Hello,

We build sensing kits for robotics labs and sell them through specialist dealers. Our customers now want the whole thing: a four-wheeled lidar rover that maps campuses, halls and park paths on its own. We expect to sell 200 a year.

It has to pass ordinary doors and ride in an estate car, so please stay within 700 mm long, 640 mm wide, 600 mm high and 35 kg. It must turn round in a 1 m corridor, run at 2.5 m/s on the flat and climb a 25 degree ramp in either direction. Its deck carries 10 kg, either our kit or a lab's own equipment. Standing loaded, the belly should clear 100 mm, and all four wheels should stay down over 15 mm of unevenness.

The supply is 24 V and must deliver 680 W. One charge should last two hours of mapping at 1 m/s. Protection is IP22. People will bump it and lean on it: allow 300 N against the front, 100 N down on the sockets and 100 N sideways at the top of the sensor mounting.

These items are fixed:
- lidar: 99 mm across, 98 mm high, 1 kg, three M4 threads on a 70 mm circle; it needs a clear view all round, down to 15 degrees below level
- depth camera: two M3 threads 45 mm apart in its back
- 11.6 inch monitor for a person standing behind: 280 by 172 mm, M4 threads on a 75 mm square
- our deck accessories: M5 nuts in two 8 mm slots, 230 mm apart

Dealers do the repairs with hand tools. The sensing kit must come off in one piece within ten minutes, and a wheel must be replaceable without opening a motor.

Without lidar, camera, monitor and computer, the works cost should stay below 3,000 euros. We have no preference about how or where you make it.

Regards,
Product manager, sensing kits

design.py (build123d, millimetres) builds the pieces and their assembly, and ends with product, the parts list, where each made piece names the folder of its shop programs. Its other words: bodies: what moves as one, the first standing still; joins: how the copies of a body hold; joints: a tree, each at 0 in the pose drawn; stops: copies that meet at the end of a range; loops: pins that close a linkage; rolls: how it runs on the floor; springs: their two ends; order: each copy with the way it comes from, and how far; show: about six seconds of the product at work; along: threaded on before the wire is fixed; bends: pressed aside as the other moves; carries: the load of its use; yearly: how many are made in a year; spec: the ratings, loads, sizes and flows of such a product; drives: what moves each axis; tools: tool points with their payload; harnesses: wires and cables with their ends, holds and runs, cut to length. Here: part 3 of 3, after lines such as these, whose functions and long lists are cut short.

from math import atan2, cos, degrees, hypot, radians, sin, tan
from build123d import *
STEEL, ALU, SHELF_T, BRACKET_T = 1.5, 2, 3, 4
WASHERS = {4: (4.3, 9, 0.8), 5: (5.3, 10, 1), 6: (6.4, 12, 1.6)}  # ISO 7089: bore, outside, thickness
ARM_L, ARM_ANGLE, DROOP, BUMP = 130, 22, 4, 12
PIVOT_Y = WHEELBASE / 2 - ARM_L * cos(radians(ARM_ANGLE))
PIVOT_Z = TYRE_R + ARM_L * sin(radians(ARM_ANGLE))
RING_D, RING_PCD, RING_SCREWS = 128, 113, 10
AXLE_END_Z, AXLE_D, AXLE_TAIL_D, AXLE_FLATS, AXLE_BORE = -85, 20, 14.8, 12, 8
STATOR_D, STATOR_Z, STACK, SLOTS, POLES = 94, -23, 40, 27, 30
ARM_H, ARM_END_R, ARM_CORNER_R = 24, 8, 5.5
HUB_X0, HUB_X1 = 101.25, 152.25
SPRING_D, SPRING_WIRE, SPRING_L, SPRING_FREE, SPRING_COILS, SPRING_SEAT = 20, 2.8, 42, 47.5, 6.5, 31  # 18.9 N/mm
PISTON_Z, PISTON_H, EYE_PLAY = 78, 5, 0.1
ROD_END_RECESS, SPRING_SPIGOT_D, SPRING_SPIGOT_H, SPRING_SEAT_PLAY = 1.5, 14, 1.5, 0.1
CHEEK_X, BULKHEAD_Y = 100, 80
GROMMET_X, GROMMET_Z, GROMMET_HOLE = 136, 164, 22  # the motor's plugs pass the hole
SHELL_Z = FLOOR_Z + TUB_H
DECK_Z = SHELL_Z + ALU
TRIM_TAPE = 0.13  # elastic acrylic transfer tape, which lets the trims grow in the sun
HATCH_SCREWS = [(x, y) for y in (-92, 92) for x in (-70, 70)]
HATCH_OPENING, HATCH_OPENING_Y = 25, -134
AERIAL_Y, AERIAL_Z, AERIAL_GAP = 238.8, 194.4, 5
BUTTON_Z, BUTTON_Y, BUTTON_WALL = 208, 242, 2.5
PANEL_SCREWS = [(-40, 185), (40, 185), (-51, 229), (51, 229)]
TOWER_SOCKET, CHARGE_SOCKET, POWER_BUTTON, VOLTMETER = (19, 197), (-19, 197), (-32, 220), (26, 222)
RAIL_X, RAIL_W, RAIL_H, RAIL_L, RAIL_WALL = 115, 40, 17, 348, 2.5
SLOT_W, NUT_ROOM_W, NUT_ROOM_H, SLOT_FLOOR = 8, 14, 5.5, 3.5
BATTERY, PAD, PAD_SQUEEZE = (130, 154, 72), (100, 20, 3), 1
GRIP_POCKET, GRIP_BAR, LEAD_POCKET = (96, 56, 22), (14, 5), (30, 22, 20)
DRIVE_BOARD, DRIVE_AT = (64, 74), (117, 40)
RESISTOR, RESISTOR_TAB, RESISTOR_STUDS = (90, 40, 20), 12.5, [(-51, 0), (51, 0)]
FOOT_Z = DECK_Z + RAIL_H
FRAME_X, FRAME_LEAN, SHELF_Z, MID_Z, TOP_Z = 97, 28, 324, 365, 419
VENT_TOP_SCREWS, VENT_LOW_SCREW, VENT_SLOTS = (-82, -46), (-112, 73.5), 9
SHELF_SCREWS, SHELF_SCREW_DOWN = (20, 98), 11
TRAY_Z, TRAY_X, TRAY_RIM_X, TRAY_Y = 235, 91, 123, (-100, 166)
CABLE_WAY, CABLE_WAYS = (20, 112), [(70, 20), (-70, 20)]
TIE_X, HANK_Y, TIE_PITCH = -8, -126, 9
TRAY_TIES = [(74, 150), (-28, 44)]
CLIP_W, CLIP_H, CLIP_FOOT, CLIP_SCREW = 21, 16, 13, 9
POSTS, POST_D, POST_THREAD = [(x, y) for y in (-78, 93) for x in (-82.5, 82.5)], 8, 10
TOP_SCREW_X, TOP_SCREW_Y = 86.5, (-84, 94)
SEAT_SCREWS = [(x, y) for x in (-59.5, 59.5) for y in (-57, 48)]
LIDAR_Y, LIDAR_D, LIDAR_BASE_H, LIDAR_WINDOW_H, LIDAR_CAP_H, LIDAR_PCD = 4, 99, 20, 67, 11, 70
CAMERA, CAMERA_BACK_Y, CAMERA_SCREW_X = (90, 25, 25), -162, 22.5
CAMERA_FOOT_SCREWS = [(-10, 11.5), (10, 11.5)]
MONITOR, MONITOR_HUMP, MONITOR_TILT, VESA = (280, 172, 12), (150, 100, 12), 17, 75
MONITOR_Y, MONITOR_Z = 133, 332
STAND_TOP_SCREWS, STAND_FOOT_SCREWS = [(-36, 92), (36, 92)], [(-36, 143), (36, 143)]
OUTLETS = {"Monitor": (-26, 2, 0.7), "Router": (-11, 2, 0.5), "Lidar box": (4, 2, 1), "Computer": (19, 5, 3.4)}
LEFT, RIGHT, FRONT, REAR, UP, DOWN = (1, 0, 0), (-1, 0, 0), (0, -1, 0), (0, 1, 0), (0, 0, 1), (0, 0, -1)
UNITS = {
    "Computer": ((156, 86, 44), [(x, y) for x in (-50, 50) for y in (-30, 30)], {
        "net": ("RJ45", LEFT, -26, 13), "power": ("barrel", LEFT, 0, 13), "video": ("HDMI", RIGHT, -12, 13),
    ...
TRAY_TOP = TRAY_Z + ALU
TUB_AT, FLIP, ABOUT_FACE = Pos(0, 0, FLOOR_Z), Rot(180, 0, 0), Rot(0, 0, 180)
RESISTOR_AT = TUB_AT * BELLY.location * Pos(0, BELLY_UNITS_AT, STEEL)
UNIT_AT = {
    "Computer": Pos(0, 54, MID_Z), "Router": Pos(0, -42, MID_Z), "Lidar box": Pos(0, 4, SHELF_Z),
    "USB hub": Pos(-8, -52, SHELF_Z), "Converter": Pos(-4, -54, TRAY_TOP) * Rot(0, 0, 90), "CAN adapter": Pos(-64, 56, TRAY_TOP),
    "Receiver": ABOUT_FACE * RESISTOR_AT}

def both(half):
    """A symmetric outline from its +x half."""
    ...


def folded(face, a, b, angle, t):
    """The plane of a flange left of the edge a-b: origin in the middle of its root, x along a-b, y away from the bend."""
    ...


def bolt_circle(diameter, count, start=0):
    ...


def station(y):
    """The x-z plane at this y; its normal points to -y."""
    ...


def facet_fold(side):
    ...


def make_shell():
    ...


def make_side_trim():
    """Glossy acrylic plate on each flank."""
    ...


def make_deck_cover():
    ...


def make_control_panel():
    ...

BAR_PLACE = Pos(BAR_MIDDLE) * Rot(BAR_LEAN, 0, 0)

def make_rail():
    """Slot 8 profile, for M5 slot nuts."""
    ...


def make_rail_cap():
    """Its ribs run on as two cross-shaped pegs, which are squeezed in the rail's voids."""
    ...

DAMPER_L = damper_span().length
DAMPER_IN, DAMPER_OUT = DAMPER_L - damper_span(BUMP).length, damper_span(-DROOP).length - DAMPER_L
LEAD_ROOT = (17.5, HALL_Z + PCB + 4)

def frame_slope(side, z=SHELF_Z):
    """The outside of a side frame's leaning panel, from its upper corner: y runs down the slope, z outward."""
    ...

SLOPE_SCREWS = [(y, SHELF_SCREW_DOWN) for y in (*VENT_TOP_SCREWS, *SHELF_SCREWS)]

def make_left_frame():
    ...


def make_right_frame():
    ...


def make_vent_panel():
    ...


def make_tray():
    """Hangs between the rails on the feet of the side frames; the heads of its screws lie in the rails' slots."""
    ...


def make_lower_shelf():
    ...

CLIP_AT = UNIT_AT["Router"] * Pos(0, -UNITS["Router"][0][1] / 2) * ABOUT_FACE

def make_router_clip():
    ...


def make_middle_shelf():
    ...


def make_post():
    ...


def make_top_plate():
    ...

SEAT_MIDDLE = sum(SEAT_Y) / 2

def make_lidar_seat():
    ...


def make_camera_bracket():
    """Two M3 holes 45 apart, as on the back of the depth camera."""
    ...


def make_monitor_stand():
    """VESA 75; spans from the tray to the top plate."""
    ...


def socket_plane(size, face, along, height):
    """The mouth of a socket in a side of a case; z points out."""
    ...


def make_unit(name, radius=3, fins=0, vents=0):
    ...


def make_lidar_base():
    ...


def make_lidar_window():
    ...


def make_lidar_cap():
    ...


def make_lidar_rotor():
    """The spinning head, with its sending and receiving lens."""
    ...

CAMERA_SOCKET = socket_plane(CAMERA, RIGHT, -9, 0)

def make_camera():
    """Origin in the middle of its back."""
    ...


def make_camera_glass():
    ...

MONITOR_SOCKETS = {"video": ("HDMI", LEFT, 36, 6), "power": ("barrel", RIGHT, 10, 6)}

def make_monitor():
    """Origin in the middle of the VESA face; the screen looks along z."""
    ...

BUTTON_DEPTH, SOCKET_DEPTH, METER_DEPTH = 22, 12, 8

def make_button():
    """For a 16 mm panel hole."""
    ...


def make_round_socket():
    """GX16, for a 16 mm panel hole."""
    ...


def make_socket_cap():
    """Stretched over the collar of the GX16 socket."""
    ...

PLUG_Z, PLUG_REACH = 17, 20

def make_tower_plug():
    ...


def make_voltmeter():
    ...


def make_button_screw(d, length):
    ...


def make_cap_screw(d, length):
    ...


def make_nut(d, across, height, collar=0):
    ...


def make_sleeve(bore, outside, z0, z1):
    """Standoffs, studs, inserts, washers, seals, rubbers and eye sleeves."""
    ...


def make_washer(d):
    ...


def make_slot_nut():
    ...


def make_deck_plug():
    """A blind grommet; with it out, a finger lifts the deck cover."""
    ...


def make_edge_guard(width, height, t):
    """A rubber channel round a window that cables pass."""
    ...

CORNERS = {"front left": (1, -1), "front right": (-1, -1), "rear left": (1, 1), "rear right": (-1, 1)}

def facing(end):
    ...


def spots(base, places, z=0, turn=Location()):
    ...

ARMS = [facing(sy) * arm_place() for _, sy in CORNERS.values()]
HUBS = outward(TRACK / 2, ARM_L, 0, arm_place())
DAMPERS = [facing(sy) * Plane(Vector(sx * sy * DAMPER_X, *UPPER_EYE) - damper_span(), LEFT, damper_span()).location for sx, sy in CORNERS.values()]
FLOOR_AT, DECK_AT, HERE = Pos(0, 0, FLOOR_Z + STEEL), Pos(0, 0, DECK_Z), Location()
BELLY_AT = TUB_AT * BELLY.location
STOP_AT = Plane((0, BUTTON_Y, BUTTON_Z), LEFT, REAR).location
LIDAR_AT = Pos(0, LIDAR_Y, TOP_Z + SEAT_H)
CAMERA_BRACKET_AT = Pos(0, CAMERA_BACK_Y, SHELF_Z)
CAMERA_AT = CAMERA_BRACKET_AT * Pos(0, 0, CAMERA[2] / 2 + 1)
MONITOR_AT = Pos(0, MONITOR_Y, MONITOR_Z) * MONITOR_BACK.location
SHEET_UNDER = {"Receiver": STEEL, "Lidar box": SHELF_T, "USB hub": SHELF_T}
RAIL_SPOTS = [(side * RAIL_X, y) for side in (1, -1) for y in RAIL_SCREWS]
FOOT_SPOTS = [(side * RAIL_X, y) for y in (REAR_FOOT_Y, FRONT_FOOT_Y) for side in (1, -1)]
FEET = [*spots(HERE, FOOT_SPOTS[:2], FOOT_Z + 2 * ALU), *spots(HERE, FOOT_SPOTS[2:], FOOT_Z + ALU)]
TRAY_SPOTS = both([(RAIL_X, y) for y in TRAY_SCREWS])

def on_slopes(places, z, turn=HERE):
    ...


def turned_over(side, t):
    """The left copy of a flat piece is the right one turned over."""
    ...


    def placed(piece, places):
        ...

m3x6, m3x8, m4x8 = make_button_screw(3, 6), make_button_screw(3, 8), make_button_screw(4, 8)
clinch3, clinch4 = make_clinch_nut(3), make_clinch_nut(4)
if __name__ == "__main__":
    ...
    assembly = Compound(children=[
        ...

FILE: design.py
        Pos(0, 0, SHELL_Z) * make_control_panel(),  # Control panel-1
        *placed(make_sleeve(3, 4, -4, 0), spots(HERE, PANEL_SCREWS, SHELL_Z)),  # Panel insert
        *placed(m3x6, spots(DECK_AT, PANEL_SCREWS)),  # Panel screw
        STOP_AT * make_button(),  # Stop button-1
        DECK_AT * Pos(POWER_BUTTON) * make_button(),  # Power button-1
        DECK_AT * Pos(TOWER_SOCKET) * make_round_socket(),  # Tower socket-1
        DECK_AT * Pos(CHARGE_SOCKET) * make_round_socket(),  # Charging socket-1
        DECK_AT * Pos(CHARGE_SOCKET) * make_socket_cap(),  # Socket cap-1
        *placed(make_nut(16, 18, 3), [STOP_AT * Pos(0, 0, -BUTTON_WALL) * FLIP, *spots(HERE, [POWER_BUTTON, TOWER_SOCKET, CHARGE_SOCKET], SHELL_Z, FLIP)]),  # Panel nut
        DECK_AT * Pos(VOLTMETER) * make_voltmeter(),  # Voltmeter-1
        DECK_AT * Pos(TOWER_SOCKET) * make_tower_plug(),  # Tower plug-1
        Pos(0, 0, SHELL_Z) * make_shell(),  # Shell-1
        *placed(make_side_trim(), [Pos(0, 0, SHELL_Z) * folded(*facet_fold(side)).offset(ALU + TRIM_TAPE).location * turned_over(side, 1) for side in (1, -1)]),  # Side trim
        Pos(0, 0, SHELL_Z) * make_deck_cover(),  # Deck cover-1
        Pos(0, HATCH_OPENING_Y, SHELL_Z) * make_deck_plug(),  # Deck plug-1
        *placed(m3x6, spots(DECK_AT, HATCH_SCREWS)),  # Deck screw
        *placed(make_rail(), spots(DECK_AT, both([(RAIL_X, 0)]))),  # Rail
        *placed(make_cap_screw(4, 10), spots(DECK_AT, RAIL_SPOTS, SLOT_FLOOR)),  # Rail screw
        *placed(make_rail_cap(), [DECK_AT * Pos(sx * RAIL_X, sy * RAIL_L / 2) * facing(sy) for sx, sy in CORNERS.values()]),  # Rail cap
        *placed(make_slot_nut(), spots(HERE, FOOT_SPOTS, FOOT_Z - RAIL_WALL)),  # Slot nut
        *placed(make_washer(5), FEET),  # Foot washer
        *placed(make_button_screw(5, 12), [p * Pos(0, 0, WASHERS[5][2]) for p in FEET]),  # Foot screw
        Pos(0, 0, FOOT_Z) * make_left_frame(),  # Left frame-1
        Pos(0, 0, FOOT_Z) * make_right_frame(),  # Right frame-1
        *placed(make_vent_panel(), [frame_slope(side).location * turned_over(side, ALU) for side in (1, -1)]),  # Vent panel
        *placed(clinch3, on_slopes([VENT_LOW_SCREW], -ALU, FLIP)),  # Vent nut
        *placed(make_button_screw(3, 10), on_slopes([*SLOPE_SCREWS[:2], VENT_LOW_SCREW], ALU)),  # Vent screw
        Pos(0, 0, TRAY_Z) * make_tray(),  # Tray-1
        *placed(clinch3, spots(HERE, TRAY_SPOTS, FOOT_Z + 2 * ALU)),  # Tray nut
        *placed(m3x6, spots(HERE, TRAY_SPOTS, FOOT_Z, FLIP)),  # Tray screw
        Pos(0, 0, SHELF_Z - SHELF_T) * make_lower_shelf(),  # Lower shelf-1
        *placed(make_edge_guard(*CABLE_WAY, SHELF_T), spots(HERE, CABLE_WAYS, SHELF_Z - SHELF_T)),  # Shelf edge guard
        *placed(clinch3, on_slopes(SLOPE_SCREWS, -ALU - SHELF_T, FLIP)),  # Shelf nut
        *placed(m3x8, on_slopes(SLOPE_SCREWS[2:], 0)),  # Shelf screw
        *placed(make_post(), spots(HERE, POSTS, SHELF_Z)),  # Post
        *placed(m4x8, [*spots(HERE, POSTS, SHELF_Z - SHELF_T, FLIP), *spots(HERE, POSTS, MID_Z)]),  # Post screw
        Pos(0, 0, MID_Z - ALU) * make_middle_shelf(),  # Middle shelf-1
        Pos(0, 0, TOP_Z - ALU) * make_top_plate(),  # Top plate-1
        *placed(clinch3, spots(HERE, [*both([(TOP_SCREW_X, y) for y in TOP_SCREW_Y]), *STAND_TOP_SCREWS], TOP_Z - 2 * ALU, FLIP)),  # Top nut
        *placed(m3x6, spots(HERE, [*both([(TOP_SCREW_X, y) for y in TOP_SCREW_Y]), *STAND_TOP_SCREWS], TOP_Z)),  # Top screw
        Pos(0, SEAT_MIDDLE, TOP_Z) * make_lidar_seat(),  # Lidar seat-1
        *placed(clinch4, spots(HERE, SEAT_SCREWS, TOP_Z - ALU, FLIP)),  # Seat nut
        *placed(make_washer(4), spots(HERE, SEAT_SCREWS, TOP_Z + ALU)),  # Seat washer
        *placed(m4x8, spots(HERE, SEAT_SCREWS, TOP_Z + ALU + WASHERS[4][2])),  # Seat screw
        LIDAR_AT * make_lidar_base(),  # Lidar base-1
        LIDAR_AT * make_lidar_rotor(),  # Lidar rotor-1
        LIDAR_AT * make_lidar_window(),  # Lidar window-1
        LIDAR_AT * make_lidar_cap(),  # Lidar cap-1
        *placed(m4x8, spots(LIDAR_AT, bolt_circle(LIDAR_PCD, 3, 30), -ALU, FLIP)),  # Lidar screw
        CAMERA_BRACKET_AT * make_camera_bracket(),  # Camera bracket-1
        *placed(clinch3, spots(CAMERA_BRACKET_AT, CAMERA_FOOT_SCREWS, ALU)),  # Bracket nut
        *placed(m3x8, spots(CAMERA_BRACKET_AT, CAMERA_FOOT_SCREWS, -SHELF_T, FLIP)),  # Bracket screw
        CAMERA_AT * make_camera(),  # Camera-1
        CAMERA_AT * make_camera_glass(),  # Camera glass-1
        *placed(make_button_screw(3, 5), spots(CAMERA_AT * station(ALU).location, both([(CAMERA_SCREW_X, 0)]), 0, FLIP)),  # Camera screw
        Pos(0, MONITOR_Y, MONITOR_Z) * make_monitor_stand(),  # Monitor stand-1
        *placed(clinch3, spots(HERE, STAND_FOOT_SCREWS, TRAY_TOP + ALU)),  # Stand nut
        *placed(m3x6, spots(HERE, STAND_FOOT_SCREWS, TRAY_Z, FLIP)),  # Stand screw
        MONITOR_AT * make_monitor(),  # Monitor-1
        *placed(m4x8, spots(MONITOR_AT, both([(VESA / 2, -VESA / 2), (VESA / 2, VESA / 2)]), -ALU, FLIP)),  # Monitor screw
        UNIT_AT["Computer"] * make_unit("Computer", fins=15, vents=16),  # Computer-1
        UNIT_AT["Router"] * make_unit("Router", 8),  # Router-1
        CLIP_AT * make_router_clip(),  # Router clip-1
        CLIP_AT * Pos(0, CLIP_SCREW, STEEL) * m3x8,  # Clip screw-1
        CLIP_AT * Pos(0, CLIP_SCREW, -ALU) * FLIP * make_nut(3, 5.5, 2.4),  # Clip nut-1
        UNIT_AT["Lidar box"] * make_unit("Lidar box"),  # Lidar box-1
        UNIT_AT["USB hub"] * make_unit("USB hub"),  # USB hub-1
        UNIT_AT["Converter"] * make_unit("Converter", fins=13),  # Converter-1
        UNIT_AT["CAN adapter"] * make_unit("CAN adapter"),  # CAN adapter-1
        *placed(m3x6, [p for name in UNITS for p in spots(UNIT_AT[name], UNITS[name][1], -SHEET_UNDER.get(name, ALU), FLIP)]),  # Unit screw
    ])


# Product

def made(folder, material, finish, **more):
    return {"folder": folder, "material": material, "finish": finish, **more}


def unit(name, finish, grams, **more):
    return {"bought": name, "finish": finish, "grams": grams, **more}


def thread(d, start, end, male=False):
    return {"male": male, "d": d, "pitch": {3: 0.5, 4: 0.7, 5: 0.8}.get(d, 1), "from": list(start), "to": list(end)}


def tapped(d, places, depth):
    return [thread(d, (x, y, 0), (x, y, depth)) for x, y in places]


def cased(piece, name, finish, grams):
    return {piece: unit(name, finish, grams, threads=tapped(3, UNITS[piece][1], 6))}


def copies(name, count, first=1):
    return [f"{name}-{k}" for k in range(first, first + count)]


def point(place, x=0, y=0, z=0):
    return [round(v, 3) for v in (place * Pos(x, y, z)).position]


def way(place, x=0, y=0, z=1):
    return [round(v, 6) for v in ((place * Pos(x, y, z)).position - place.position).normalized()]


def put(what, source=None, travel=40, **more):
    return {"put": [what] if isinstance(what, str) else what, **({"from": list(source), "travel": travel} if source else {}), **more}


def group(name, *steps):
    return {"group": name, "steps": list(steps)}


def unit_steps(name):
    first = 1 + sum(len(UNITS[n][1]) for n in list(UNITS)[:list(UNITS).index(name)])
    return [put(f"{name}-1", way(UNIT_AT[name]), 90), put(copies("Unit screw", len(UNITS[name][1]), first), way(UNIT_AT[name], z=-1))]


FRAME_STEEL, SHEET_ALU, BAR_ALU, ARM_ALU = "structural steel S355", "aluminium 5052-H32", "aluminium 6061-T6", "aluminium 7075-T6"
BLACK, WHITE, SILVER, RED, DARK = "#1c1c1e paint", "#f4f2ee paint", "#d9dadc paint", "#b3122b paint", "#222224 plastic"
MOTOR = "frameless outer-rotor BLDC motor 106 x 40, 24 V 150 W, 7 N m"
STATOR = f"wound stator with Hall sensors and thermistor, {MOTOR}"
BEARING = "ball bearing 6002-2RS C3, 15 x 32 x 9"
LIDAR = "16-line lidar with brushless spindle motor, 100 m, 12 V 12 W"
DAMPER = "oil damper with sleeved eyes, bump and rebound rubbers, 120 between eyes when out, 17.8 stroke"
DEPTH_CAMERA = "stereo depth camera 90 x 25 x 25, USB-C 5 V 3.5 W"
PANEL_THREAD = [thread(16, (0, 0, 0), (0, 0, -8), True)]
BUTTON_THREAD = [thread(16, (0, 0, 0), (0, 0, -15), True)]
# Screws without a locknut take medium threadlocker, except in the fascias. M3 is tightened to 0.6 N m, M4 to 1.5, M5 to 3, M6 to 6.
STANDARD = {
    "ISO7380 M3x6": ["Bead screw", "Board screw", "Panel screw", "Deck screw", "Stand screw", "Unit screw", "Tray screw"],
    "ISO7380 M3x5": ["Camera screw"], "ISO7380 M3x8": ["Outer cover screw", "Shelf screw", "Bracket screw", "Clip screw"],
    "ISO4762 M3x10": ["Inner cover screw"], "TAPPING 2.9x9.5": ["Light screw"],
    "ISO7380 M4x8": ["Fascia screw", "Post screw", "Seat screw", "Lidar screw", "Monitor screw"],
    "ISO7380 M4x12": ["Hub screw"], "ISO4762 M4x10": ["Rail screw"],
    "ISO7380 M5x10": ["Bumper screw"], "ISO7380 M5x12": ["Foot screw"], "ISO7380 M5x20": ["Clamp screw"],
    "CLINCH M3": ["Deck nut", "Vent nut", "Shelf nut", "Top nut", "Bracket nut", "Stand nut", "Tray nut"],
    "CLINCH M4": ["Rail nut", "Seat nut"], "CLINCH M5": ["Bumper nut"], "STANDOFF M3x8": ["Standoff"], "STUD M4x10": ["Strap stud", "Resistor stud"],
    "ISO10511 M4": ["Strap nut"], "ISO4032 M4": ["Resistor nut"], "ISO4032 M3": ["Clip nut"], "INSERT M4x6": ["Fascia insert"], "INSERT M3x4": ["Panel insert"],
    "ISO7089 M4": ["Seat washer"], "ISO7089 M5": ["Foot washer"], "ISO7089 M6": ["Pivot washer"]}

pieces = {
    "Tub": made("tub", FRAME_STEEL, BLACK),
    "Bulkhead": made("bulkhead", FRAME_STEEL, BLACK),
    "Cheek": made("cheek", FRAME_STEEL, BLACK),
    "Panel rib": made("panel_rib", FRAME_STEEL, BLACK),
    "Shell": made("shell", SHEET_ALU, WHITE),
    "Side trim": made("side_trim", "acrylic", "#2a2024 plastic"),
    "Deck cover": made("deck_cover", SHEET_ALU, WHITE),
    "Front fascia": made("front_fascia", "ASA", DARK),
    "Rear fascia": made("rear_fascia", "ASA", DARK),
    "Diffuser": made("diffuser", "acrylic", "white plastic"),
    "Control panel": made("control_panel", SHEET_ALU, BLACK),
    "Bumper bracket": made("bumper_bracket", FRAME_STEEL, BLACK),
    "Bumper bar": made("bumper_bar", FRAME_STEEL, BLACK),
    "Bumper stay": made("bumper_stay", FRAME_STEEL, BLACK),
    "Rail": made("rail", "aluminium 6063-T6", "aluminium"),
    "Rail cap": made("rail_cap", "TPE", DARK),
    "Arm": made("arm", ARM_ALU, BLACK),
    "Mirrored arm": made("mirrored_arm", ARM_ALU, BLACK),
    "Axle clamp": made("axle_clamp", ARM_ALU, BLACK),
    "Pivot sleeve": made("pivot_sleeve", "stainless steel 303", "stainless steel"),
    "Pivot eye": made("pivot_eye", FRAME_STEEL, BLACK),
    "Pivot socket": made("pivot_socket", FRAME_STEEL, BLACK),
    "Long spacer": made("long_spacer", FRAME_STEEL, BLACK),
    "Short spacer": made("short_spacer", FRAME_STEEL, BLACK),
    "Spring": made("spring", "spring steel", RED),
    "Axle": made("axle", "steel C45", "zinc steel"),
    "Rotor barrel": made("rotor_barrel", BAR_ALU, "aluminium"),
    "Inner cover": made("inner_cover", BAR_ALU, BLACK),
    "Bead ring": made("bead_ring", SHEET_ALU, RED),
    "Outer cover": made("outer_cover", BAR_ALU, "aluminium"),
    "Wheel face": made("wheel_face", BAR_ALU, RED),
    "Hub cap": made("hub_cap", SHEET_ALU, BLACK),
    "Tyre": made("tyre", "rubber NR", "black rubber"),
    "Tyre insert": made("tyre_insert", "foam", "grey plastic"),
    "Battery strap": made("battery_strap", FRAME_STEEL, BLACK),
    "Battery pad": made("battery_pad", "foam", "black rubber"),
    "Main board": made("main_board", "FR4", "green plastic"),
    "Drive board": made("drive_board", "FR4", "green plastic"),
    "Light board": made("light_board", "FR4", "white plastic"),
    "Fuse board": made("fuse_board", "FR4", "green plastic"),
    "Left frame": made("left_frame", SHEET_ALU, SILVER),
    "Right frame": made("right_frame", SHEET_ALU, SILVER),
    "Vent panel": made("vent_panel", SHEET_ALU, BLACK),
    "Tray": made("tray", SHEET_ALU, SILVER),
    "Lower shelf": made("lower_shelf", SHEET_ALU, SILVER),
    "Middle shelf": made("middle_shelf", SHEET_ALU, SILVER),
    "Router clip": made("router_clip", FRAME_STEEL, "zinc steel"),
    "Post": made("post", BAR_ALU, "aluminium"),
    "Top plate": made("top_plate", SHEET_ALU, SILVER),
    "Lidar seat": made("lidar_seat", SHEET_ALU, SILVER),
    "Camera bracket": made("camera_bracket", SHEET_ALU, SILVER),
    "Monitor stand": made("monitor_stand", SHEET_ALU, BLACK),
    "Stator": unit(STATOR, "steel", 940),
    "Winding": unit(STATOR, "copper", 365),
    "Hall encoder": unit(STATOR, "green plastic", 15),
    "Magnet rotor": unit(f"{POLES}-pole magnet rotor, {MOTOR}", "zinc steel", 505),
    "Bearing inner ring": unit(BEARING, "steel", 9),
    "Bearing outer ring": unit(BEARING, "steel", 21),
    "Wave washer": unit("wave washer 15.3 x 20 x 0.25, 1.5 high when free", "blackened steel", 0.3, material="spring steel", flexible=True),
    "Key": unit("parallel key DIN 6885 A 5x5x20", "steel", 4, material="steel C45"),
    "Circlip": unit("circlip DIN 471 20x1.2", "blackened steel", 1.3, material="spring steel"),
    "Shaft seal": unit("shaft seal 15x26x5 NBR", "black rubber", 3, material="rubber NBR"),
    "Pivot bush": unit("flanged polymer bush 10x12x12", DARK, 0.8, material="acetal (POM)"),
    "Damper body": unit(DAMPER, "aluminium", 30),
    "Damper rod": unit(DAMPER, "chrome", 25),
    "Eye sleeve": unit(DAMPER, "steel", 3),
    "Spring seat": unit(DAMPER, "aluminium", 3),
    "Bump rubber": unit(DAMPER, "black rubber", 2, material="rubber NBR"),  # 90 Shore A
    "Rebound rubber": unit(DAMPER, "black rubber", 0.3, material="rubber NBR"),
    "Grommet": unit("slit rubber grommet 5.5 x 22 x 1.5", "black rubber", 3, material="rubber EPDM"),
    "Deck plug": unit("blind rubber grommet for a 25 hole in 2 sheet", "black rubber", 3, material="rubber EPDM"),
    "Bulkhead edge guard": unit("rubber grommet strip for 1.5 sheet, 420 long", "black rubber", 4, material="rubber EPDM"),
    "Shelf edge guard": unit("rubber grommet strip for 3 sheet, 250 long", "black rubber", 2, material="rubber EPDM"),
    "Tube plug": unit("tube end plug 10 x 1.5", DARK, 0.5, material="LDPE"),
    "Slot nut": unit("slot nut, slot 8, M5", "zinc steel", 8, material="mild steel S235", threads=[thread(5, (0, 0, 1.5), (0, 0, -5))]),
    "Battery": unit("lithium battery pack 24 V 15 Ah with sunk handle, protection board, thermistor and 35 A terminal fuse", "#20456e plastic", 3000),
    "Brake resistor": unit("aluminium-cased brake resistor 1.2 ohm, 115 x 40 x 20", "aluminium", 120),  # 60 W without end, 800 W for a second
    "Type plate": unit("self-adhesive aluminium type plate 52 x 32", "aluminium", 2, material=SHEET_ALU),
    "Stop button": unit("latching stop push button 16 mm, lit, normally closed, 24 V 3 A", "red plastic", 16, threads=BUTTON_THREAD),
    "Power button": unit("latching push switch 16 mm, 24 V 3 A", "blackened steel", 16, threads=BUTTON_THREAD),
    "Tower socket": unit("GX16 panel socket, 4 shrouded female contacts, 7 A", "chrome", 12, threads=[*PANEL_THREAD, thread(16, (0, 0, 1.5), (0, 0, 7), True)]),
    "Charging socket": unit("GX16 panel socket, 2 shrouded female contacts, 10 A", "chrome", 12, threads=PANEL_THREAD),
    "Socket cap": unit("rubber dust cap for GX16", "black rubber", 1.5, material="rubber EPDM"),
    "Panel nut": unit("panel nut M16x1", "chrome", 2, threads=tapped(16, [(0, 0)], 3)),
    "Tower plug": unit("GX16 angled plug, 4 pins, 7 A", DARK, 20, threads=[thread(16, (0, 0, 2), (0, 0, 7))]),
    "Voltmeter": unit("snap-in panel voltmeter, 5 to 30 V", DARK, 6, material="ABS"),
    "Lidar base": unit(LIDAR, "aluminium", 380, threads=tapped(4, bolt_circle(LIDAR_PCD, 3, 30), 9)),
    "Lidar rotor": unit(LIDAR, DARK, 440),
    "Lidar window": unit(LIDAR, "#3a0609 plastic", 60),
    "Lidar cap": unit(LIDAR, "aluminium", 120),
    "Camera": unit(DEPTH_CAMERA, "aluminium", 66, threads=[thread(3, (x, 0, 0), (x, -5, 0)) for x in (-CAMERA_SCREW_X, CAMERA_SCREW_X)]),
    "Camera glass": unit(DEPTH_CAMERA, "#1d3f6b plastic", 6),
    "Monitor": unit("11.6 inch HDMI monitor, 12 V 8 W", DARK, 650, threads=tapped(4, both([(VESA / 2, -VESA / 2), (VESA / 2, VESA / 2)]), 8)),
    **cased("Computer", "fanless 8-core computer, 32 GB, 12 V 40 W", "#77787c paint", 950),
    **cased("Router", "two-port wireless router, 12 V 6 W", DARK, 190),
    **cased("Lidar box", "lidar interface box, 12 V", "#55565a paint", 170),
    **cased("USB hub", "USB 3 hub, 5 V", DARK, 80),
    **cased("Converter", "DC-DC converter 24 V to 12 V, 96 W", "aluminium", 280),
    **cased("CAN adapter", "USB to CAN adapter, 5 V", DARK, 45),
    **cased("Receiver", "2.4 GHz radio receiver, S.BUS, 5 V", DARK, 15),
    **{piece: {"bought": name} for name, some in STANDARD.items() for piece in some},
    **{piece: {"bought": name, "finish": "stainless steel"} for name, some in STANDARD.items() for piece in some if piece.endswith("screw")},
    **{piece: {"bought": name, "finish": "blackened steel"} for piece, name in (
        ("Vent screw", "ISO7380 M3x10"), ("Top screw", "ISO7380 M3x6"), ("Pivot bolt", "ISO4762 M6x70"),
        ("Upper damper bolt", "ISO4762 M6x35"), ("Lower damper bolt", "ISO7380 M6x25"))}}


def joined(some, to, how):
    return [[copy, to, how] for copy in some]

# The tub and the bumper are MIG welded in jigs, and coated afterwards. Gauge blocks hold the cheeks and the dampers' forks meanwhile;
# the bosses of each pivot and fork are then reamed, drilled and tapped in line, and their bores and faces masked.
joins = [
    *joined([*copies("Bulkhead", 2), *copies("Cheek", 4)], "Tub-1", "weld"), *joined(copies("Cheek", 2, 3), "Panel rib-1", "weld"),
    *joined(copies("Cheek", 2), "Bulkhead-1", "weld"), *joined(copies("Cheek", 2, 3), "Bulkhead-2", "weld"),
    *joined(["Bumper bar-1", "Bumper stay-1"], "Bumper bracket-1", "weld"), ["Bumper stay-1", "Bumper bar-1", "weld"],
    *joined(copies("Tube plug", 2), "Bumper bar-1", "press"),
    *joined([*copies("Rail nut", 8), *copies("Strap stud", 4), *copies("Resistor stud", 2), *copies("Bumper nut", 4), *copies("Standoff", 16)], "Tub-1", "press"),
    *joined(copies("Deck nut", 2), "Bulkhead-1", "press"), *joined(copies("Deck nut", 2, 3), "Bulkhead-2", "press"),
    *joined(copies("Standoff", 6, 17), "Battery strap-1", "press"), *joined(copies("Standoff", 4, 23), "Tray-1", "press"),
    *joined(copies("Battery pad", 2), "Battery strap-1", "glue"), ["Battery pad-3", "Bulkhead-1", "glue"], ["Battery pad-4", "Bulkhead-2", "glue"],
    ["Type plate-1", "Tub-1", "glue"], ["Socket cap-1", "Charging socket-1", "press"], *joined(copies("Tray nut", 4), "Tray-1", "press"),
    *joined(copies("Fascia insert", 4), "Front fascia-1", "press"),
    *joined([*copies("Fascia insert", 4, 5), *copies("Panel insert", 4)], "Rear fascia-1", "press"),
    ["Diffuser-1", "Front fascia-1", "glue"], ["Voltmeter-1", "Control panel-1", "snap"], *joined(copies("Side trim", 2), "Shell-1", "glue"),
    *[[f"Rail cap-{k + 1}", f"Rail-{k % 2 + 1}", "press"] for k in range(4)],
    *joined(["Vent nut-1", *copies("Top nut", 2)], "Left frame-1", "press"),
    *joined(["Vent nut-2", *copies("Top nut", 2, 3)], "Right frame-1", "press"),
    *joined([*copies("Top nut", 2, 5), *copies("Stand nut", 2)], "Monitor stand-1", "press"),
    *joined(copies("Shelf nut", 8), "Lower shelf-1", "press"), *joined(copies("Seat nut", 4), "Top plate-1", "press"),
    *joined(copies("Bracket nut", 2), "Camera bracket-1", "press")]
bodies = {"chassis": ["Tub-1"], "lidar head": ["Lidar rotor-1"]}
joints = [{"name": "lidar", "type": "hinge", "on": "chassis", "moves": "lidar head", "at": point(LIDAR_AT, z=LIDAR_BASE_H + 15), "axis": UP}]
drives = [{"joint": "lidar", "by": ["Lidar base-1", "Lidar rotor-1"], "rated": 0.02, "peak": 0.06, "speed": 7200}]
loops, stops, bends, springs, well_steps, corner_steps = [], [], [], [], [], []
ARM_COPIES = ["Mirrored arm-1", "Arm-1", "Arm-2", "Mirrored arm-2"]

for n, (corner, (sx, sy)) in enumerate(CORNERS.items(), 1):
    def own(*names):
        return [f"{name}-{n}" for name in names]

    def several(name, count):
        return copies(name, count, (n - 1) * count + 1)

    arm_copy, hub, damper = ARM_COPIES[n - 1], HUBS[n - 1], DAMPERS[n - 1]
    swing, wheel, shock, stroke = (f"{corner} {link}" for link in ("arm", "wheel", "damper", "damper rod"))
    inner, outer, bushes = several("Bearing inner ring", 2), several("Bearing outer ring", 2), several("Pivot bush", 2)
    outside, inside, above, beyond = (sx, 0, 0), (-sx, 0, 0), way(hub, 1, 0, 0), way(ARMS[n - 1], 0, 1, 0)
    bodies[swing] = [arm_copy, *bushes, *inner, several("Eye sleeve", 2)[0], *several("Clamp screw", 4),
                     *own("Lower damper bolt", "Axle clamp", "Axle", "Key", "Stator", "Winding", "Hall encoder", "Circlip", "Wave washer")]
    bodies[wheel] = [*own("Rotor barrel", "Magnet rotor", "Inner cover", "Outer cover", "Shaft seal", "Tyre", "Tyre insert", "Wheel face", "Hub cap"),
                     *own("Bead ring"), *several("Bead screw", RING_SCREWS), *outer,
                     *several("Inner cover screw", 6), *several("Outer cover screw", 6), *several("Hub screw", 3)]
    bodies[shock], bodies[stroke] = own("Damper body", "Spring", "Rebound rubber"), own("Damper rod", "Spring seat", "Bump rubber")
    joints += [
        {"name": swing, "type": "hinge", "on": "chassis", "moves": swing, "at": [sx * (HUB_X0 + HUB_X1) / 2, sy * PIVOT_Y, PIVOT_Z],
         "axis": [sy, 0, 0], "range": [-DROOP, BUMP], "holds_by": "load"},  # it rides where its spring balances the wheel's load
        {"name": wheel, "type": "hinge", "on": swing, "moves": wheel, "at": point(hub), "axis": LEFT},
        {"name": shock, "type": "hinge", "on": "chassis", "moves": shock, "at": point(damper, z=DAMPER_L), "axis": LEFT},
        {"name": stroke, "type": "slide", "on": shock, "moves": stroke, "at": point(damper, z=PISTON_Z), "axis": way(damper),
         "range": [-DAMPER_OUT, DAMPER_IN]}]
    loops += [{"between": [stroke, swing], "at": point(damper), "axis": LEFT}]
    stops += [{"joint": swing, "at": angle, "between": own(end, "Damper rod")} for angle, end in ((-DROOP, "Rebound rubber"), (BUMP, "Damper body"))]
    bends += [own("Rebound rubber", "Damper rod"), own("Bump rubber", "Damper body")]
    springs += [{"copy": f"Spring-{n}", "from": [stroke, point(damper, z=SPRING_SEAT)], "to": [shock, point(damper, z=SPRING_SEAT + SPRING_L)]}]
    # Direct drive, 0.6 N m/A and 0.21 ohm: rated torque takes 11.7 A and loses 29 W. The supply limit holds it up to 170 rpm, and 4 N m up to 330.
    drives += [{"joint": wheel, "by": own("Stator", "Magnet rotor"), "rated": 7, "peak": 13, "speed": 1980}]
    joins += [
        *joined(own("Pivot eye", "Short spacer"), "Tub-1", "weld"), *joined(own("Pivot socket", "Long spacer"), f"Cheek-{n}", "weld"),
        *joined(bushes, arm_copy, "press"), [*own("Circlip", "Axle"), "snap"],
        *joined([outer[0], f"Shaft seal-{n}"], f"Inner cover-{n}", "press"), [outer[1], f"Outer cover-{n}", "press"],
        *joined(own("Magnet rotor", "Tyre"), f"Rotor barrel-{n}", "glue")]
    well_steps += [
        put(own("Pivot eye"), outside, 10), put(own("Short spacer"), inside, 10),
        group(f"{corner} cheek", put(own("Cheek")), put(own("Pivot socket"), inside), put(own("Long spacer"), outside)),
        put(f"@{corner} cheek", path=[[-2 * sx, 0, 0], [0, 0, 10], [-35 * sx, 0, 0], [0, 0, 120]])]
    corner_steps += [
        group(f"{corner} bushed arm", put(arm_copy), put(bushes[0], inside), put(bushes[1], outside)),
        put(f"@{corner} bushed arm", beyond, 130), *[put(own(name), outside, 80) for name in ("Pivot sleeve", "Pivot washer", "Pivot bolt")],
        group(f"{corner} coil-over", put([*own("Damper body", "Damper rod", "Bump rubber", "Rebound rubber"), *several("Eye sleeve", 2)]),
              put(own("Spring"), way(damper, z=-1), 90),
              put(own("Spring seat"), path=[[(ROD_END_RECESS + SPRING_SEAT_PLAY) * v for v in way(damper)], [40 * v for v in way(damper, 0, -1, 0)]])),
        put(f"@{corner} coil-over", path=[[14 * v for v in above], [0, sy * 120, 0]]),
        put(own("Upper damper bolt"), outside, 80), put(own("Lower damper bolt"), inside, 35),
        group(f"{corner} inner cover", put(own("Inner cover")), put(own("Shaft seal"), outside), put([inner[0], outer[0]], outside),
              put(own("Bead ring"), inside), put(several("Bead screw", RING_SCREWS), inside)),
        group(f"{corner} outer cover", put(own("Outer cover")), put([inner[1], outer[1]], inside)),
        group(f"{corner} rotor", put(own("Rotor barrel")), put(own("Magnet rotor"), outside, 70), put(f"@{corner} inner cover", inside),
              put(several("Inner cover screw", 6), inside)),
        group(f"{corner} tyre", put(own("Tyre")), put(own("Tyre insert"), inside, 100)),
        # The lead is threaded first; the inner bearing then rides on the axle's tail, and guides the magnets over the stator
        group(f"{corner} hub motor", put(own("Axle")), put(own("Key"), above), put(own("Stator", "Winding", "Hall encoder"), outside, 70),
              put(own("Circlip"), outside), put(f"@{corner} rotor", inside, 120), put(own("Wave washer"), outside), put(f"@{corner} outer cover", outside),
              put(several("Outer cover screw", 6), outside), put(f"@{corner} tyre", outside, 100), put(own("Wheel face"), outside),
              put(own("Hub cap"), outside), put(several("Hub screw", 3), outside)),
        put(f"@{corner} hub motor", outside, 50), put(own("Axle clamp"), above), put(several("Clamp screw", 4), above)]

UNDER_BELLY, OVER_BELLY = way(BELLY_AT, z=-1), way(BELLY_AT)
OFF_SLOPE = [way(frame_slope(side).location) for side in (1, -1)]
UNDER_SLOPE = [way(frame_slope(side).location, z=-1) for side in (1, -1)]
order = [
    put("Tub-1"), put([*copies("Rail nut", 8), *copies("Strap stud", 4), *copies("Standoff", 16)], DOWN, 120),
    put(copies("Bumper nut", 4), OVER_BELLY, 15), put(copies("Resistor stud", 2), UNDER_BELLY, 15),
    *well_steps, put("Panel rib-1", UP),
    *[step for k, name in enumerate(("front bulkhead", "rear bulkhead"))
      for step in (group(name, put(f"Bulkhead-{k + 1}"), put(copies("Deck nut", 2, 2 * k + 1), DOWN)), put(f"@{name}", UP, 120))],
    put("Bulkhead edge guard-1", FRONT, 15), put("Bulkhead edge guard-2", REAR, 15), put("Type plate-1", LEFT),
    *corner_steps, put(copies("Grommet", 2), FRONT, 15), put(copies("Grommet", 2, 3), REAR, 15),
    put(copies("Drive board", 4), UP, 120), put(copies("Board screw", 16), UP, 120), *unit_steps("Receiver"),
    put("Brake resistor-1", OVER_BELLY, 90), put(copies("Resistor nut", 2), OVER_BELLY, 120),
    put(copies("Battery pad", 2, 3), UP, 120), put("Battery-1", UP, 120),
    group("strap", put("Battery strap-1"), put(copies("Standoff", 6, 17), DOWN, 15), put(copies("Battery pad", 2), DOWN, 80)),
    put("@strap", UP, 120), put(copies("Strap nut", 4), UP, 120), put("Main board-1", UP), put(copies("Board screw", 6, 17), UP),
    group("nose", put("Front fascia-1"), put(copies("Fascia insert", 4), REAR), put("Diffuser-1", FRONT), put("Light board-1", REAR),
          put(copies("Light screw", 3), REAR)),
    put("@nose", FRONT), put(copies("Fascia screw", 4), REAR, 20),
    group("panel", put("Control panel-1"), put(["Power button-1", "Tower socket-1", "Charging socket-1", "Voltmeter-1"], UP),
          put(copies("Panel nut", 3, 2), DOWN), put("Socket cap-1", UP)),
    group("tail", put("Rear fascia-1"), put(copies("Fascia insert", 4, 5), FRONT), put(copies("Panel insert", 4), UP),
          put("Stop button-1", REAR), put("Panel nut-1", FRONT), put("@panel", UP), put(copies("Panel screw", 4), UP)),
    put("@tail", REAR, 60), put(copies("Fascia screw", 4, 5), FRONT, 20),
    group("bumper", put("Bumper bracket-1"), put("Bumper stay-1", UP), put("Bumper bar-1", (0, -1, 1)), put("Tube plug-1", LEFT), put("Tube plug-2", RIGHT)),
    put("@bumper", UNDER_BELLY), put(copies("Bumper screw", 4), UNDER_BELLY, 20),
    put("Shell-1", UP, 130), put("Side trim-1", LEFT), put("Side trim-2", RIGHT), put("Deck cover-1", UP), put(copies("Deck screw", 4), UP),
    put("Deck plug-1", UP, 15),
    put(copies("Rail", 2), UP), put(copies("Rail screw", 8), UP),
    *[put(copies("Slot nut", 2, first), FRONT, RAIL_L) for first in (1, 3)], put(copies("Rail cap", 2), FRONT), put(copies("Rail cap", 2, 3), REAR),
    *[group(f"{name} side", put(f"{name} frame-1"), put(copies("Top nut", 2, 2 * k + 1), DOWN, 15), put(f"Vent nut-{k + 1}", UNDER_SLOPE[k], 5))
      for k, name in enumerate(("Left", "Right"))],
    group("eye", put("Camera bracket-1"), put(copies("Bracket nut", 2), UP), put(["Camera-1", "Camera glass-1"], FRONT), put(copies("Camera screw", 2), REAR)),
    group("computer shelf", put("Middle shelf-1"), *unit_steps("Computer"), *unit_steps("Router"),
          put("Router clip-1", UP), put("Clip screw-1", UP), put("Clip nut-1", DOWN)),
    group("power tray", put("Tray-1"), put(copies("Standoff", 4, 23), DOWN), put(copies("Tray nut", 4), UP),
          *unit_steps("Converter"), *unit_steps("CAN adapter"), put("Fuse board-1", UP), put(copies("Board screw", 4, 23), UP)),
    group("screen", put("Monitor stand-1"), put(copies("Top nut", 2, 5), DOWN, 10), put(copies("Stand nut", 2), UP, 10),
          put("Monitor-1", way(MONITOR_AT)), put(copies("Monitor screw", 4), way(MONITOR_AT, z=-1))),
    group("roof", put("Top plate-1"), put(copies("Seat nut", 4), DOWN)),
    group("scanner", put("Lidar seat-1"), put(["Lidar base-1", "Lidar rotor-1", "Lidar window-1", "Lidar cap-1"], UP), put(copies("Lidar screw", 3), DOWN)),
    group("tower", put("Lower shelf-1"), *[put(copies("Shelf nut", 4, 4 * k + 1), UNDER_SLOPE[k], 10) for k in (0, 1)],
          put(copies("Shelf edge guard", 2), UP), *unit_steps("Lidar box"), *unit_steps("USB hub"), put("@eye", UP), put(copies("Bracket screw", 2), DOWN),
          put(copies("Post", 4), UP), put(copies("Post screw", 4), DOWN), put("@computer shelf", UP), put(copies("Post screw", 4, 5), UP, 60),
          put("@Left side", LEFT), put("@Right side", RIGHT), *[put(copies("Shelf screw", 2, 2 * k + 1), OFF_SLOPE[k]) for k in (0, 1)],
          put("@power tray", REAR, 280), put(copies("Tray screw", 4), DOWN), put("@screen", REAR, 60), put(copies("Stand screw", 2), DOWN),
          put("@roof", UP), put(copies("Top screw", 6), UP), put("@scanner", UP), put(copies("Seat washer", 4), UP), put(copies("Seat screw", 4), UP),
          *[step for k in (0, 1) for step in (put(f"Vent panel-{k + 1}", OFF_SLOPE[k]), put(copies("Vent screw", 3, 3 * k + 1), OFF_SLOPE[k]))]),
    put("@tower", UP), put(copies("Foot washer", 4), UP, 200), put(copies("Foot screw", 4), UP, 200), put("Tower plug-1", UP)]


# Wiring
#
# Rail     Source                                      Volts  Amps
# BAT      battery, 35 A fuse                          24     30    charged through F6 (10 A) and blocking diodes
# ON       F7 (2 A) and the power button               24     0.4   controller, relay coils, light, voltmeter, stop lamp
# DRIVES   precharge and K1, both behind the stop      24     26    F1 to F4 (10 A), one for each drive board; F8 (15 A), brake chopper
# TOWER    K2 and F5 (5 A), through the GX16 plug      24     3.4   converter
# +12V     converter, four fuses on the fuse board     12     5.6   computer, lidar, monitor, router
# +5V      step-down module on the main board          5      0.2   receiver, 3.3 V logic
#
# The full pack stands at 29.4 V. Braking is electric: the drives hold the rover on a slope, and a drive without power shorts its motor.
# The shorted motors let the loaded rover creep at 0.1 m/s down 10 degrees.
#
# Hub motors     bridge of their drive board (J3), 11.7 A and 21.7 A peak   motor leads
# Hall encoders  J4 of the drive board, with the winding's thermistor       motor leads
# Brake resistor chopper of the main board (J15), pulses of 26 A            resistor lead
# Stop button    J3.3 and J3.4 of the main board                            panel harness
# Receiver       J14 of the main board, S.BUS                               receiver lead, aerials
# Lidar          lidar box, then Ethernet through the router                lidar cable
# Depth camera   USB hub                                                    camera cable

def header(board, ref, **more):
    return {"board": board, "ref": ref, **more}


def terminal(copy, by, place, **more):
    return {"on": copy, "by": by, "at": point(place), "out": way(place), "row": way(place, 1, 0, 0), **more}


def port(name, socket, **more):
    size, sockets, place = (MONITOR_HUMP, MONITOR_SOCKETS, MONITOR_AT) if name == "Monitor" else (*UNITS[name][::2], UNIT_AT[name])
    kind, *where = sockets[socket]
    return terminal(f"{name}-1", kind, place * socket_plane(size, *where).location, **more)


def lugs(copy, at, depth):
    return terminal(copy, "solder", DECK_AT * Pos(*at, -depth) * FLIP, pitch=2.8)


def tie(copy, at, along):
    return {"tie": copy, "at": list(at), "along": list(along)}


def frame_clip(y):
    """Holds a cable over the left frame's window."""
    slope = frame_slope(1).location
    return {"by": "tape", "on": "Left frame-1", "at": point(slope, -y, SHELF_SCREW_DOWN, 2.1), "along": way(slope, 1, -1, 0)}


def lead(name, after, a, b, route, wires=(), cable=None, holds=None, **run):
    """A harness of one run; wires are (net, pin at a, pin at b, size and colour, amps)."""
    return {"name": name, "after": after, "ends": {"a": a, "b": b}, "holds": holds or {}, "runs": [{"via": ["a", *route, "b"], **run}],
            "wires": [[net, f"a.{here}", f"b.{there}", size, amps] for net, here, there, size, amps in wires],
            "cables": [{**cable, "from": "a", "to": "b"}] if cable else []}


def cored(kind, d, *cores):
    return {"kind": kind, "d": d, "cores": [[net, str(pin), str(pin), colour, amps] for pin, (net, colour, amps) in enumerate(cores, 1)]}


def coil(x, end, layer):
    """Half a turn of the camera's spare cable, at one end of its hank."""
    return [point(Pos(x, HANK_Y, HANK_Z + layer * USB["d"]) * Rot(0, 0, angle), end * HANK_R) for angle in range(90, -91, -30)]


MAIN, FUSES = "Main board-1", "Fuse board-1"
CAN_WIRES = [("CAN_H", 1, 1, "AWG24 yellow", 0.1), ("CAN_L", 2, 2, "AWG24 green", 0.1), ("GND", 3, 3, "AWG24 black", 0.1)]
PHASES = {"U": "yellow", "V": "green", "W": "blue"}
HALLS = {"+12V": "red", "GND": "black", **{f"HALL_{phase}": colour for phase, colour in PHASES.items()}, "NTC": "white"}
USB, PATCH = {"kind": "black USB cable", "d": 3.5, "amps": 0.9}, {"kind": "black Cat6 slim patch cable", "d": 3.8}
LEAD_X, LEAD_TIE_Y, FRAME_CLIPS = 146, 45, {"Router": 6, "Computer": 66}
HANK_Z, HANK_R = SHELF_Z + USB["d"] / 2 + 0.2, 18
IN_TUB = {"after": "Board screw-1"}
OVER_RECEIVER = way(UNIT_AT["Receiver"])
harnesses = []

for n, (corner, (sx, sy)) in enumerate(CORNERS.items(), 1):
    hub, arm, board, x = HUBS[n - 1], ARMS[n - 1], f"Drive board-{n}", sx * sy * LEAD_X
    harnesses += [
        # The bare wires pass the axle and the inner bearing; the plugs go on at the bench, where the shut motor is tested
        {"name": f"Motor lead, {corner}", "after": f"Circlip-{n}",
         "ends": {"motor": terminal(f"Hall encoder-{n}", "lead", hub * Plane((LEAD_ROOT[0], 0, LEAD_ROOT[1]), REAR, (-1, 0, -1)).location),
                  "phases": header(board, "J3", amps=16, fitted_in_place=True, **IN_TUB), "halls": header(board, "J4", fitted_in_place=True, **IN_TUB)},
         "holds": {"seal": {"by": "glue", "on": f"Axle-{n}", "at": point(hub, z=AXLE_END_Z + 4), "along": way(hub, z=-1)},
                   "tie": {**tie(ARM_COPIES[n - 1], point(arm, x, LEAD_TIE_Y, ARM_H / 2 + 3.1), way(arm, 0, -1, 0)), **IN_TUB},
                   "grommet": {"by": f"Grommet-{n}", "at": [sx * GROMMET_X, sy * (BULKHEAD_Y + STEEL / 2), GROMMET_Z], "along": [0, -sy, 0], **IN_TUB},
                   "fork": {"at": [sx * 130, sy * 45, GROMMET_Z], "along": [0, -sy, 0], **IN_TUB}},
         "runs": [{"via": ["motor", 72, point(hub, 4, 0, -32), point(hub, z=-48), "seal"], "cover": "braid"},
                  {"via": ["seal", 105, point(arm, x, ARM_L - 16, -2), point(arm, x - 3 * sx * sy, ARM_L - 40, 3), "tie", 95, "grommet", 38, "fork"], "cover": "braid"},
                  ["fork", 55, "phases"], ["fork", 60, "halls"]],
         "wires": [*[[net, f"motor.{k}", f"phases.{k}", f"AWG16 PTFE flex {colour}", 11.7] for k, (net, colour) in enumerate(PHASES.items(), 1)],
                   *[[net, f"motor.{k + 3}", f"halls.{k}", f"AWG28 PTFE flex {colour}", 0.02] for k, (net, colour) in enumerate(HALLS.items(), 1)]]},
        lead(f"Drive feed, {corner}", "Board screw-17", header(MAIN, f"J{n + 4}", keyed="by length; the four feeds are alike"), header(board, "J1"),
             [135, [sx * 105, sy * 25, 198], [sx * DRIVE_AT[0] - 11 * sy, sy * 62, 182]],
             [("GND", 1, 1, "AWG16 silicone black", 6.5), (f"FEED_{n}>+24V", 2, 2, "AWG16 silicone red", 6.5)]),
        lead(f"Drive CAN, {corner}", "Board screw-17", header(MAIN, f"J{n + 8}", keyed="by length; all are on one bus"), header(board, "J2"),
             [115, [sx * 85, sy * 45, 192], [sx * 100, sy * 62, 160]], CAN_WIRES, cover="twisted")]

harnesses += [
    lead("Battery lead", "Board screw-17",
         terminal("Battery-1", "lead", FLOOR_AT * Pos(0, -LEAD_POCKET[1]) * socket_plane(BATTERY, REAR, 0, BATTERY[2] - LEAD_POCKET[2] / 2).location, pitch=6),
         header(MAIN, "J1"), [127, [-20, 118, 188]], [("GND", 1, 1, "AWG12 silicone black", 30), ("BAT", 2, 2, "AWG12 silicone red", 30)]),
    lead("Resistor lead", "Board screw-17", terminal("Brake resistor-1", "lead", RESISTOR_AT * socket_plane(RESISTOR, RIGHT, 0, 14).location, pitch=6),
         header(MAIN, "J15", keyed="by length; no feed reaches it"), [150, [78, -160, 170], [45, -120, 198]],
         [("DUMP", 1, 1, "AWG16 silicone white", 7), ("BRAKE", 2, 2, "AWG16 silicone white", 7)]),
    lead("Receiver lead", "Board screw-17", header(MAIN, "J14", keyed="red housing"), port("Receiver", "bus"), [125, [2, 105, 190], [4, 135, 150]],
         [("+5V", 1, 1, "AWG26 red", 0.05), ("GND", 2, 2, "AWG26 black", 0.05), ("SBUS", 3, 3, "AWG26 white", 0.01)], cover="bonded"),
    # The aerials leave the steel tub by the notch in its end wall; their tips lie behind the plastic of the two tails
    *[lead(f"Aerial, {name}", "@tail", port("Receiver", name, exit=OVER_RECEIVER),
           {"on": "Rear fascia-1", "by": "open", "at": [side * 125, AERIAL_Y, AERIAL_Z], "out": [-side, 0, 0]},
           [108, [side * 18, 192, 184], [side * 32, 213, 192], [side * 52, 232, 196], "tape", 45], cable={"kind": "grey coax cable", "d": 1.1},
           holds={"tape": {"by": "tape", "on": "Rear fascia-1", "at": [side * 80, AERIAL_Y, AERIAL_Z], "along": [side, 0, 0]}})
      for name, side in (("left", 1), ("right", -1))],
    lead("Light lead", "@nose", header(MAIN, "J13"), header("Light board-1", "J1"), [125, "tape", 140, [-50, -200, 204]],
         [("ON", 1, 1, "AWG24 red", 0.1), ("LIGHT", 2, 2, "AWG24 black", 0.1)], cover="twisted",
         holds={"tape": {"by": "tape", "on": "Cheek-2", "at": [STEEL + 1.5 - CHEEK_X, -160, 200], "along": FRONT}}),
    lead("Charging lead", "@tail", header(MAIN, "J2"), lugs("Charging socket-1", CHARGE_SOCKET, SOCKET_DEPTH), [150, [-19, 170, 195]],
         [("CHARGE", 1, 1, "AWG16 silicone red", 8), ("GND", 2, 2, "AWG16 silicone black", 8)]),
    lead("Tower socket lead", "@tail", header(MAIN, "J4"), lugs("Tower socket-1", TOWER_SOCKET, SOCKET_DEPTH), [150, [26, 170, 198]],
         [("TOWER", 1, 1, "AWG18 silicone red", 3.4), ("GND", 2, 2, "AWG18 silicone black", 3.4),
          ("CAN_H", 3, 3, "AWG22 yellow", 0.1), ("CAN_L", 4, 4, "AWG22 green", 0.1)], cover="twisted"),
    {"name": "Panel harness", "after": "@tail",
     "ends": {"main": header(MAIN, "J3"), "power": lugs("Power button-1", POWER_BUTTON, BUTTON_DEPTH), "meter": lugs("Voltmeter-1", VOLTMETER, METER_DEPTH),
              "stop": terminal("Stop button-1", "solder", STOP_AT * Pos(0, 0, -BUTTON_DEPTH) * FLIP, pitch=2.8)},
     "holds": {"fork": {"at": [0, 170, 192], "along": REAR}},
     "runs": [{"via": ["main", 130, "fork"], "cover": "braid"}, ["fork", 75, [-24, 208, 190], "power"], ["fork", 55, "stop"], ["fork", 85, [22, 214, 194], "meter"]],
     "wires": [[net, f"main.{k}", to, f"AWG24 {colour}", amps] for k, (net, to, colour, amps) in enumerate((
         ("CONTROL", "power.1", "red", 0.4), ("ON", "power.2", "orange", 0.4), ("ON", "stop.1", "orange", 0.1), ("RUN", "stop.2", "violet", 0.1),
         ("ON", "meter.1", "orange", 0.02), ("GND", "meter.2", "black", 0.02), ("ON", "stop.3", "orange", 0.02), ("GND", "stop.4", "black", 0.02)), 1)]},
    lead("Umbilical", "Tower plug-1",
         terminal("Tower socket-1", "M17 4", DECK_AT * Pos(*TOWER_SOCKET, PLUG_Z) * Plane((0, PLUG_REACH, 0), LEFT, REAR).location, drawn="Tower plug-1"),
         header(FUSES, "J1"), [205, [35, 246, 241], [72, 254, 234], [98, 228, 233], [80, 190, 238], "tie", 150, [72, 116, 262], [52, 103, 296], [26, 102, 294]],
         cable=cored("2x0.75 + twisted pair 2x0.34 cable", 6, ("TOWER", "red", 3.4), ("GND", "black", 3.4), ("CAN_H", "yellow 0.34 mm2", 0.1), ("CAN_L", "green 0.34 mm2", 0.1)),
         holds={"tie": tie("Tray-1", (*TRAY_TIES[0], TRAY_TOP + 3.2), FRONT)}),
    lead("Converter lead", "Board screw-23", header(FUSES, "J2"), port("Converter", "power"), [75, [8, 12, 280], [-4, 3, 262]],
         [("TOWER", 1, 1, "AWG18 silicone red", 3.4), ("GND", 2, 2, "AWG18 silicone black", 3.4),
          ("+12V", 4, 3, "AWG18 silicone yellow", 5.6), ("GND", 5, 4, "AWG18 silicone black", 5.6)]),
    lead("Adapter lead", "Board screw-23", header(FUSES, "J3"), port("CAN adapter", "can"), [105, [2, 88, 274], "tie", 85, [-46, 2, 243]], CAN_WIRES,
         holds={"tie": tie("Tray-1", (*TRAY_TIES[1], TRAY_TOP + 1.6), FRONT)}, cover="twisted"),
    *[lead(f"{name} supply", "@screen", header(FUSES, f"J{k + 3}", keyed="label"), port(name, "power", keyed="label; all carry 12 V"), route,
           cable=cored("2x0.5 cable", 3.8, (f"OUT_{k}", "red", amps), ("GND", "black", amps)),
           holds={"clip": frame_clip(FRAME_CLIPS[name])} if name in FRAME_CLIPS else None)
      for k, ((name, (_, _, amps)), route) in enumerate(zip(OUTLETS.items(), (
          [315, [58, 18, 292], [70, -22, 322], [100, -30, 348], [132, -22, 346], [149, 8, 345], [150, 50, 345], [130, 108, 344]],
          [115, [75, 42, 290], [108, 30, 296], "clip", 100, [112, -20, 356]],
          [135, [62, 60, 300], [72, 50, 323], [92, 32, 338]],
          [110, [75, 88, 290], [108, 88, 296], "clip", 90, [124, 48, 358]])), 1)],
    lead("Lidar cable", "Seat screw-1", terminal("Lidar base-1", "lead", LIDAR_AT * Plane((0, LIDAR_D / 2 + 6, LIDAR_BASE_H / 2), LEFT, REAR).location),
         port("Lidar box", "lidar"), [170, [0, 102, 432], [0, 111, 392], [0, 102, 349]], cable={"kind": "8x0.14 screened cable", "d": 5.5, "amps": 1}),
    lead("Lidar patch cable", "@screen", port("Lidar box", "net"), port("Router", "lidar"), [135, [106, -16, 340], [118, -38, 360], [102, -55, 377]], cable=PATCH),
    lead("Computer patch cable", "@screen", port("Computer", "net"), port("Router", "net"), [125, [124, 6, 378], [112, -30, 382]], cable=PATCH),
    lead("Video cable", "@screen", port("Computer", "video"), port("Monitor", "video"), [168, [-145, 50, 368], [-163, 84, 362], [-142, 122, 366]],
         cable={"kind": "black HDMI cable", "d": 5.5}),
    lead("Hub cable", "@screen", port("Computer", "usb"), port("USB hub", "host"),
         [365, [-65, -58, 378], [-36, -86, 378], [0, -98, 378], [38, -97, 380], [80, -73, 382], [112, -66, 372], [124, -56, 354], [108, -45, 339]], cable=USB),
    lead("Adapter cable", "@power tray", port("USB hub", "can"), port("CAN adapter", "usb"),
         [265, [-89, -32, 334], [-76, 10, 328], [-70, 40, 312], [-66, 115, 292], [-64, 136, 268]], cable=USB),
    lead("Camera cable", "@screen", terminal("Camera-1", "USB-C", CAMERA_AT * CAMERA_SOCKET.location), port("USB hub", "camera"),
         [144, [-88, -152, 336], [-89, -130, 335], [-68, -106, 334], [-40, -102, 328], "out 1",
          180, *coil(52, 1, 0), "back 1", 151, *coil(-57, -1, 0), "out 2", 188, *coil(60, 1, 1), "back 2", 153, *coil(-54, -1, 1), "out 3",
          132, [45, -120, 335], [73, -92, 335]], cable=USB, dressed=True,
         holds={name: tie("Lower shelf-1", (TIE_X + 4 * layer - 2, HANK_Y + row * TIE_PITCH, HANK_Z + layer * USB["d"]), RIGHT if row < 0 else LEFT)
                for name, row, layer in (("out 1", 2, 0), ("back 1", -1, 0), ("out 2", 1, 0), ("back 2", -1, 1), ("out 3", 1, 1))})]

ARM_JOINTS, WHEEL_JOINTS = ([f"{corner} {link}" for corner in CORNERS] for link in ("arm", "wheel"))
product = {
    "name": "Four-wheel lidar research rover",
    "yearly": 200,
    "pieces": pieces, "bodies": bodies, "joins": joins, "joints": joints, "loops": loops, "stops": stops, "bends": bends, "springs": springs,
    "drives": drives, "order": order, "harnesses": harnesses,
    "rolls": {"along": FRONT, "wheels": [[joint, f"Tyre-{n}"] for n, joint in enumerate(WHEEL_JOINTS, 1)]},
    "tools": [{"on": "Rail-1", "at": [0, 0, FOOT_Z], "payload_kg": 10}],
    "carries": [{"on": copies("Rail", 2), "newtons": 100}],
    "spec": {"size": [612, 580, None], "grams": 30000, "volts": 24, "watts": 680, "ip": 22,  # base 23 kg, tower 7 kg by estimate
             "loads": [{"on": "Bumper bar-1", "newtons": 300, "way": REAR, "at": point(BAR_PLACE)},
                       {"on": "Control panel-1", "newtons": 100, "way": DOWN, "at": [0, TOWER_SOCKET[1], DECK_Z]},
                       {"on": "Top plate-1", "newtons": 100, "way": RIGHT, "at": [FRAME_X, 0, TOP_Z]}]},
    "show": [
        {"light": True, "seconds": 0.5},
        {"move": {"roll": 600, "lidar": 1440}, "seconds": 2},
        {"move": {"roll": 750, "lidar": 1800, ARM_JOINTS[0]: BUMP, ARM_JOINTS[3]: BUMP}, "seconds": 0.6},
        {"move": {"roll": 900, "lidar": 2160, **dict(zip(ARM_JOINTS, (0, BUMP, BUMP, 0)))}, "seconds": 0.6},
        {"move": {"roll": 1000, "lidar": 2520, **dict.fromkeys(ARM_JOINTS, 0)}, "seconds": 0.6},
        {"move": {"roll": 0, "lidar": 3960}, "seconds": 2}]}
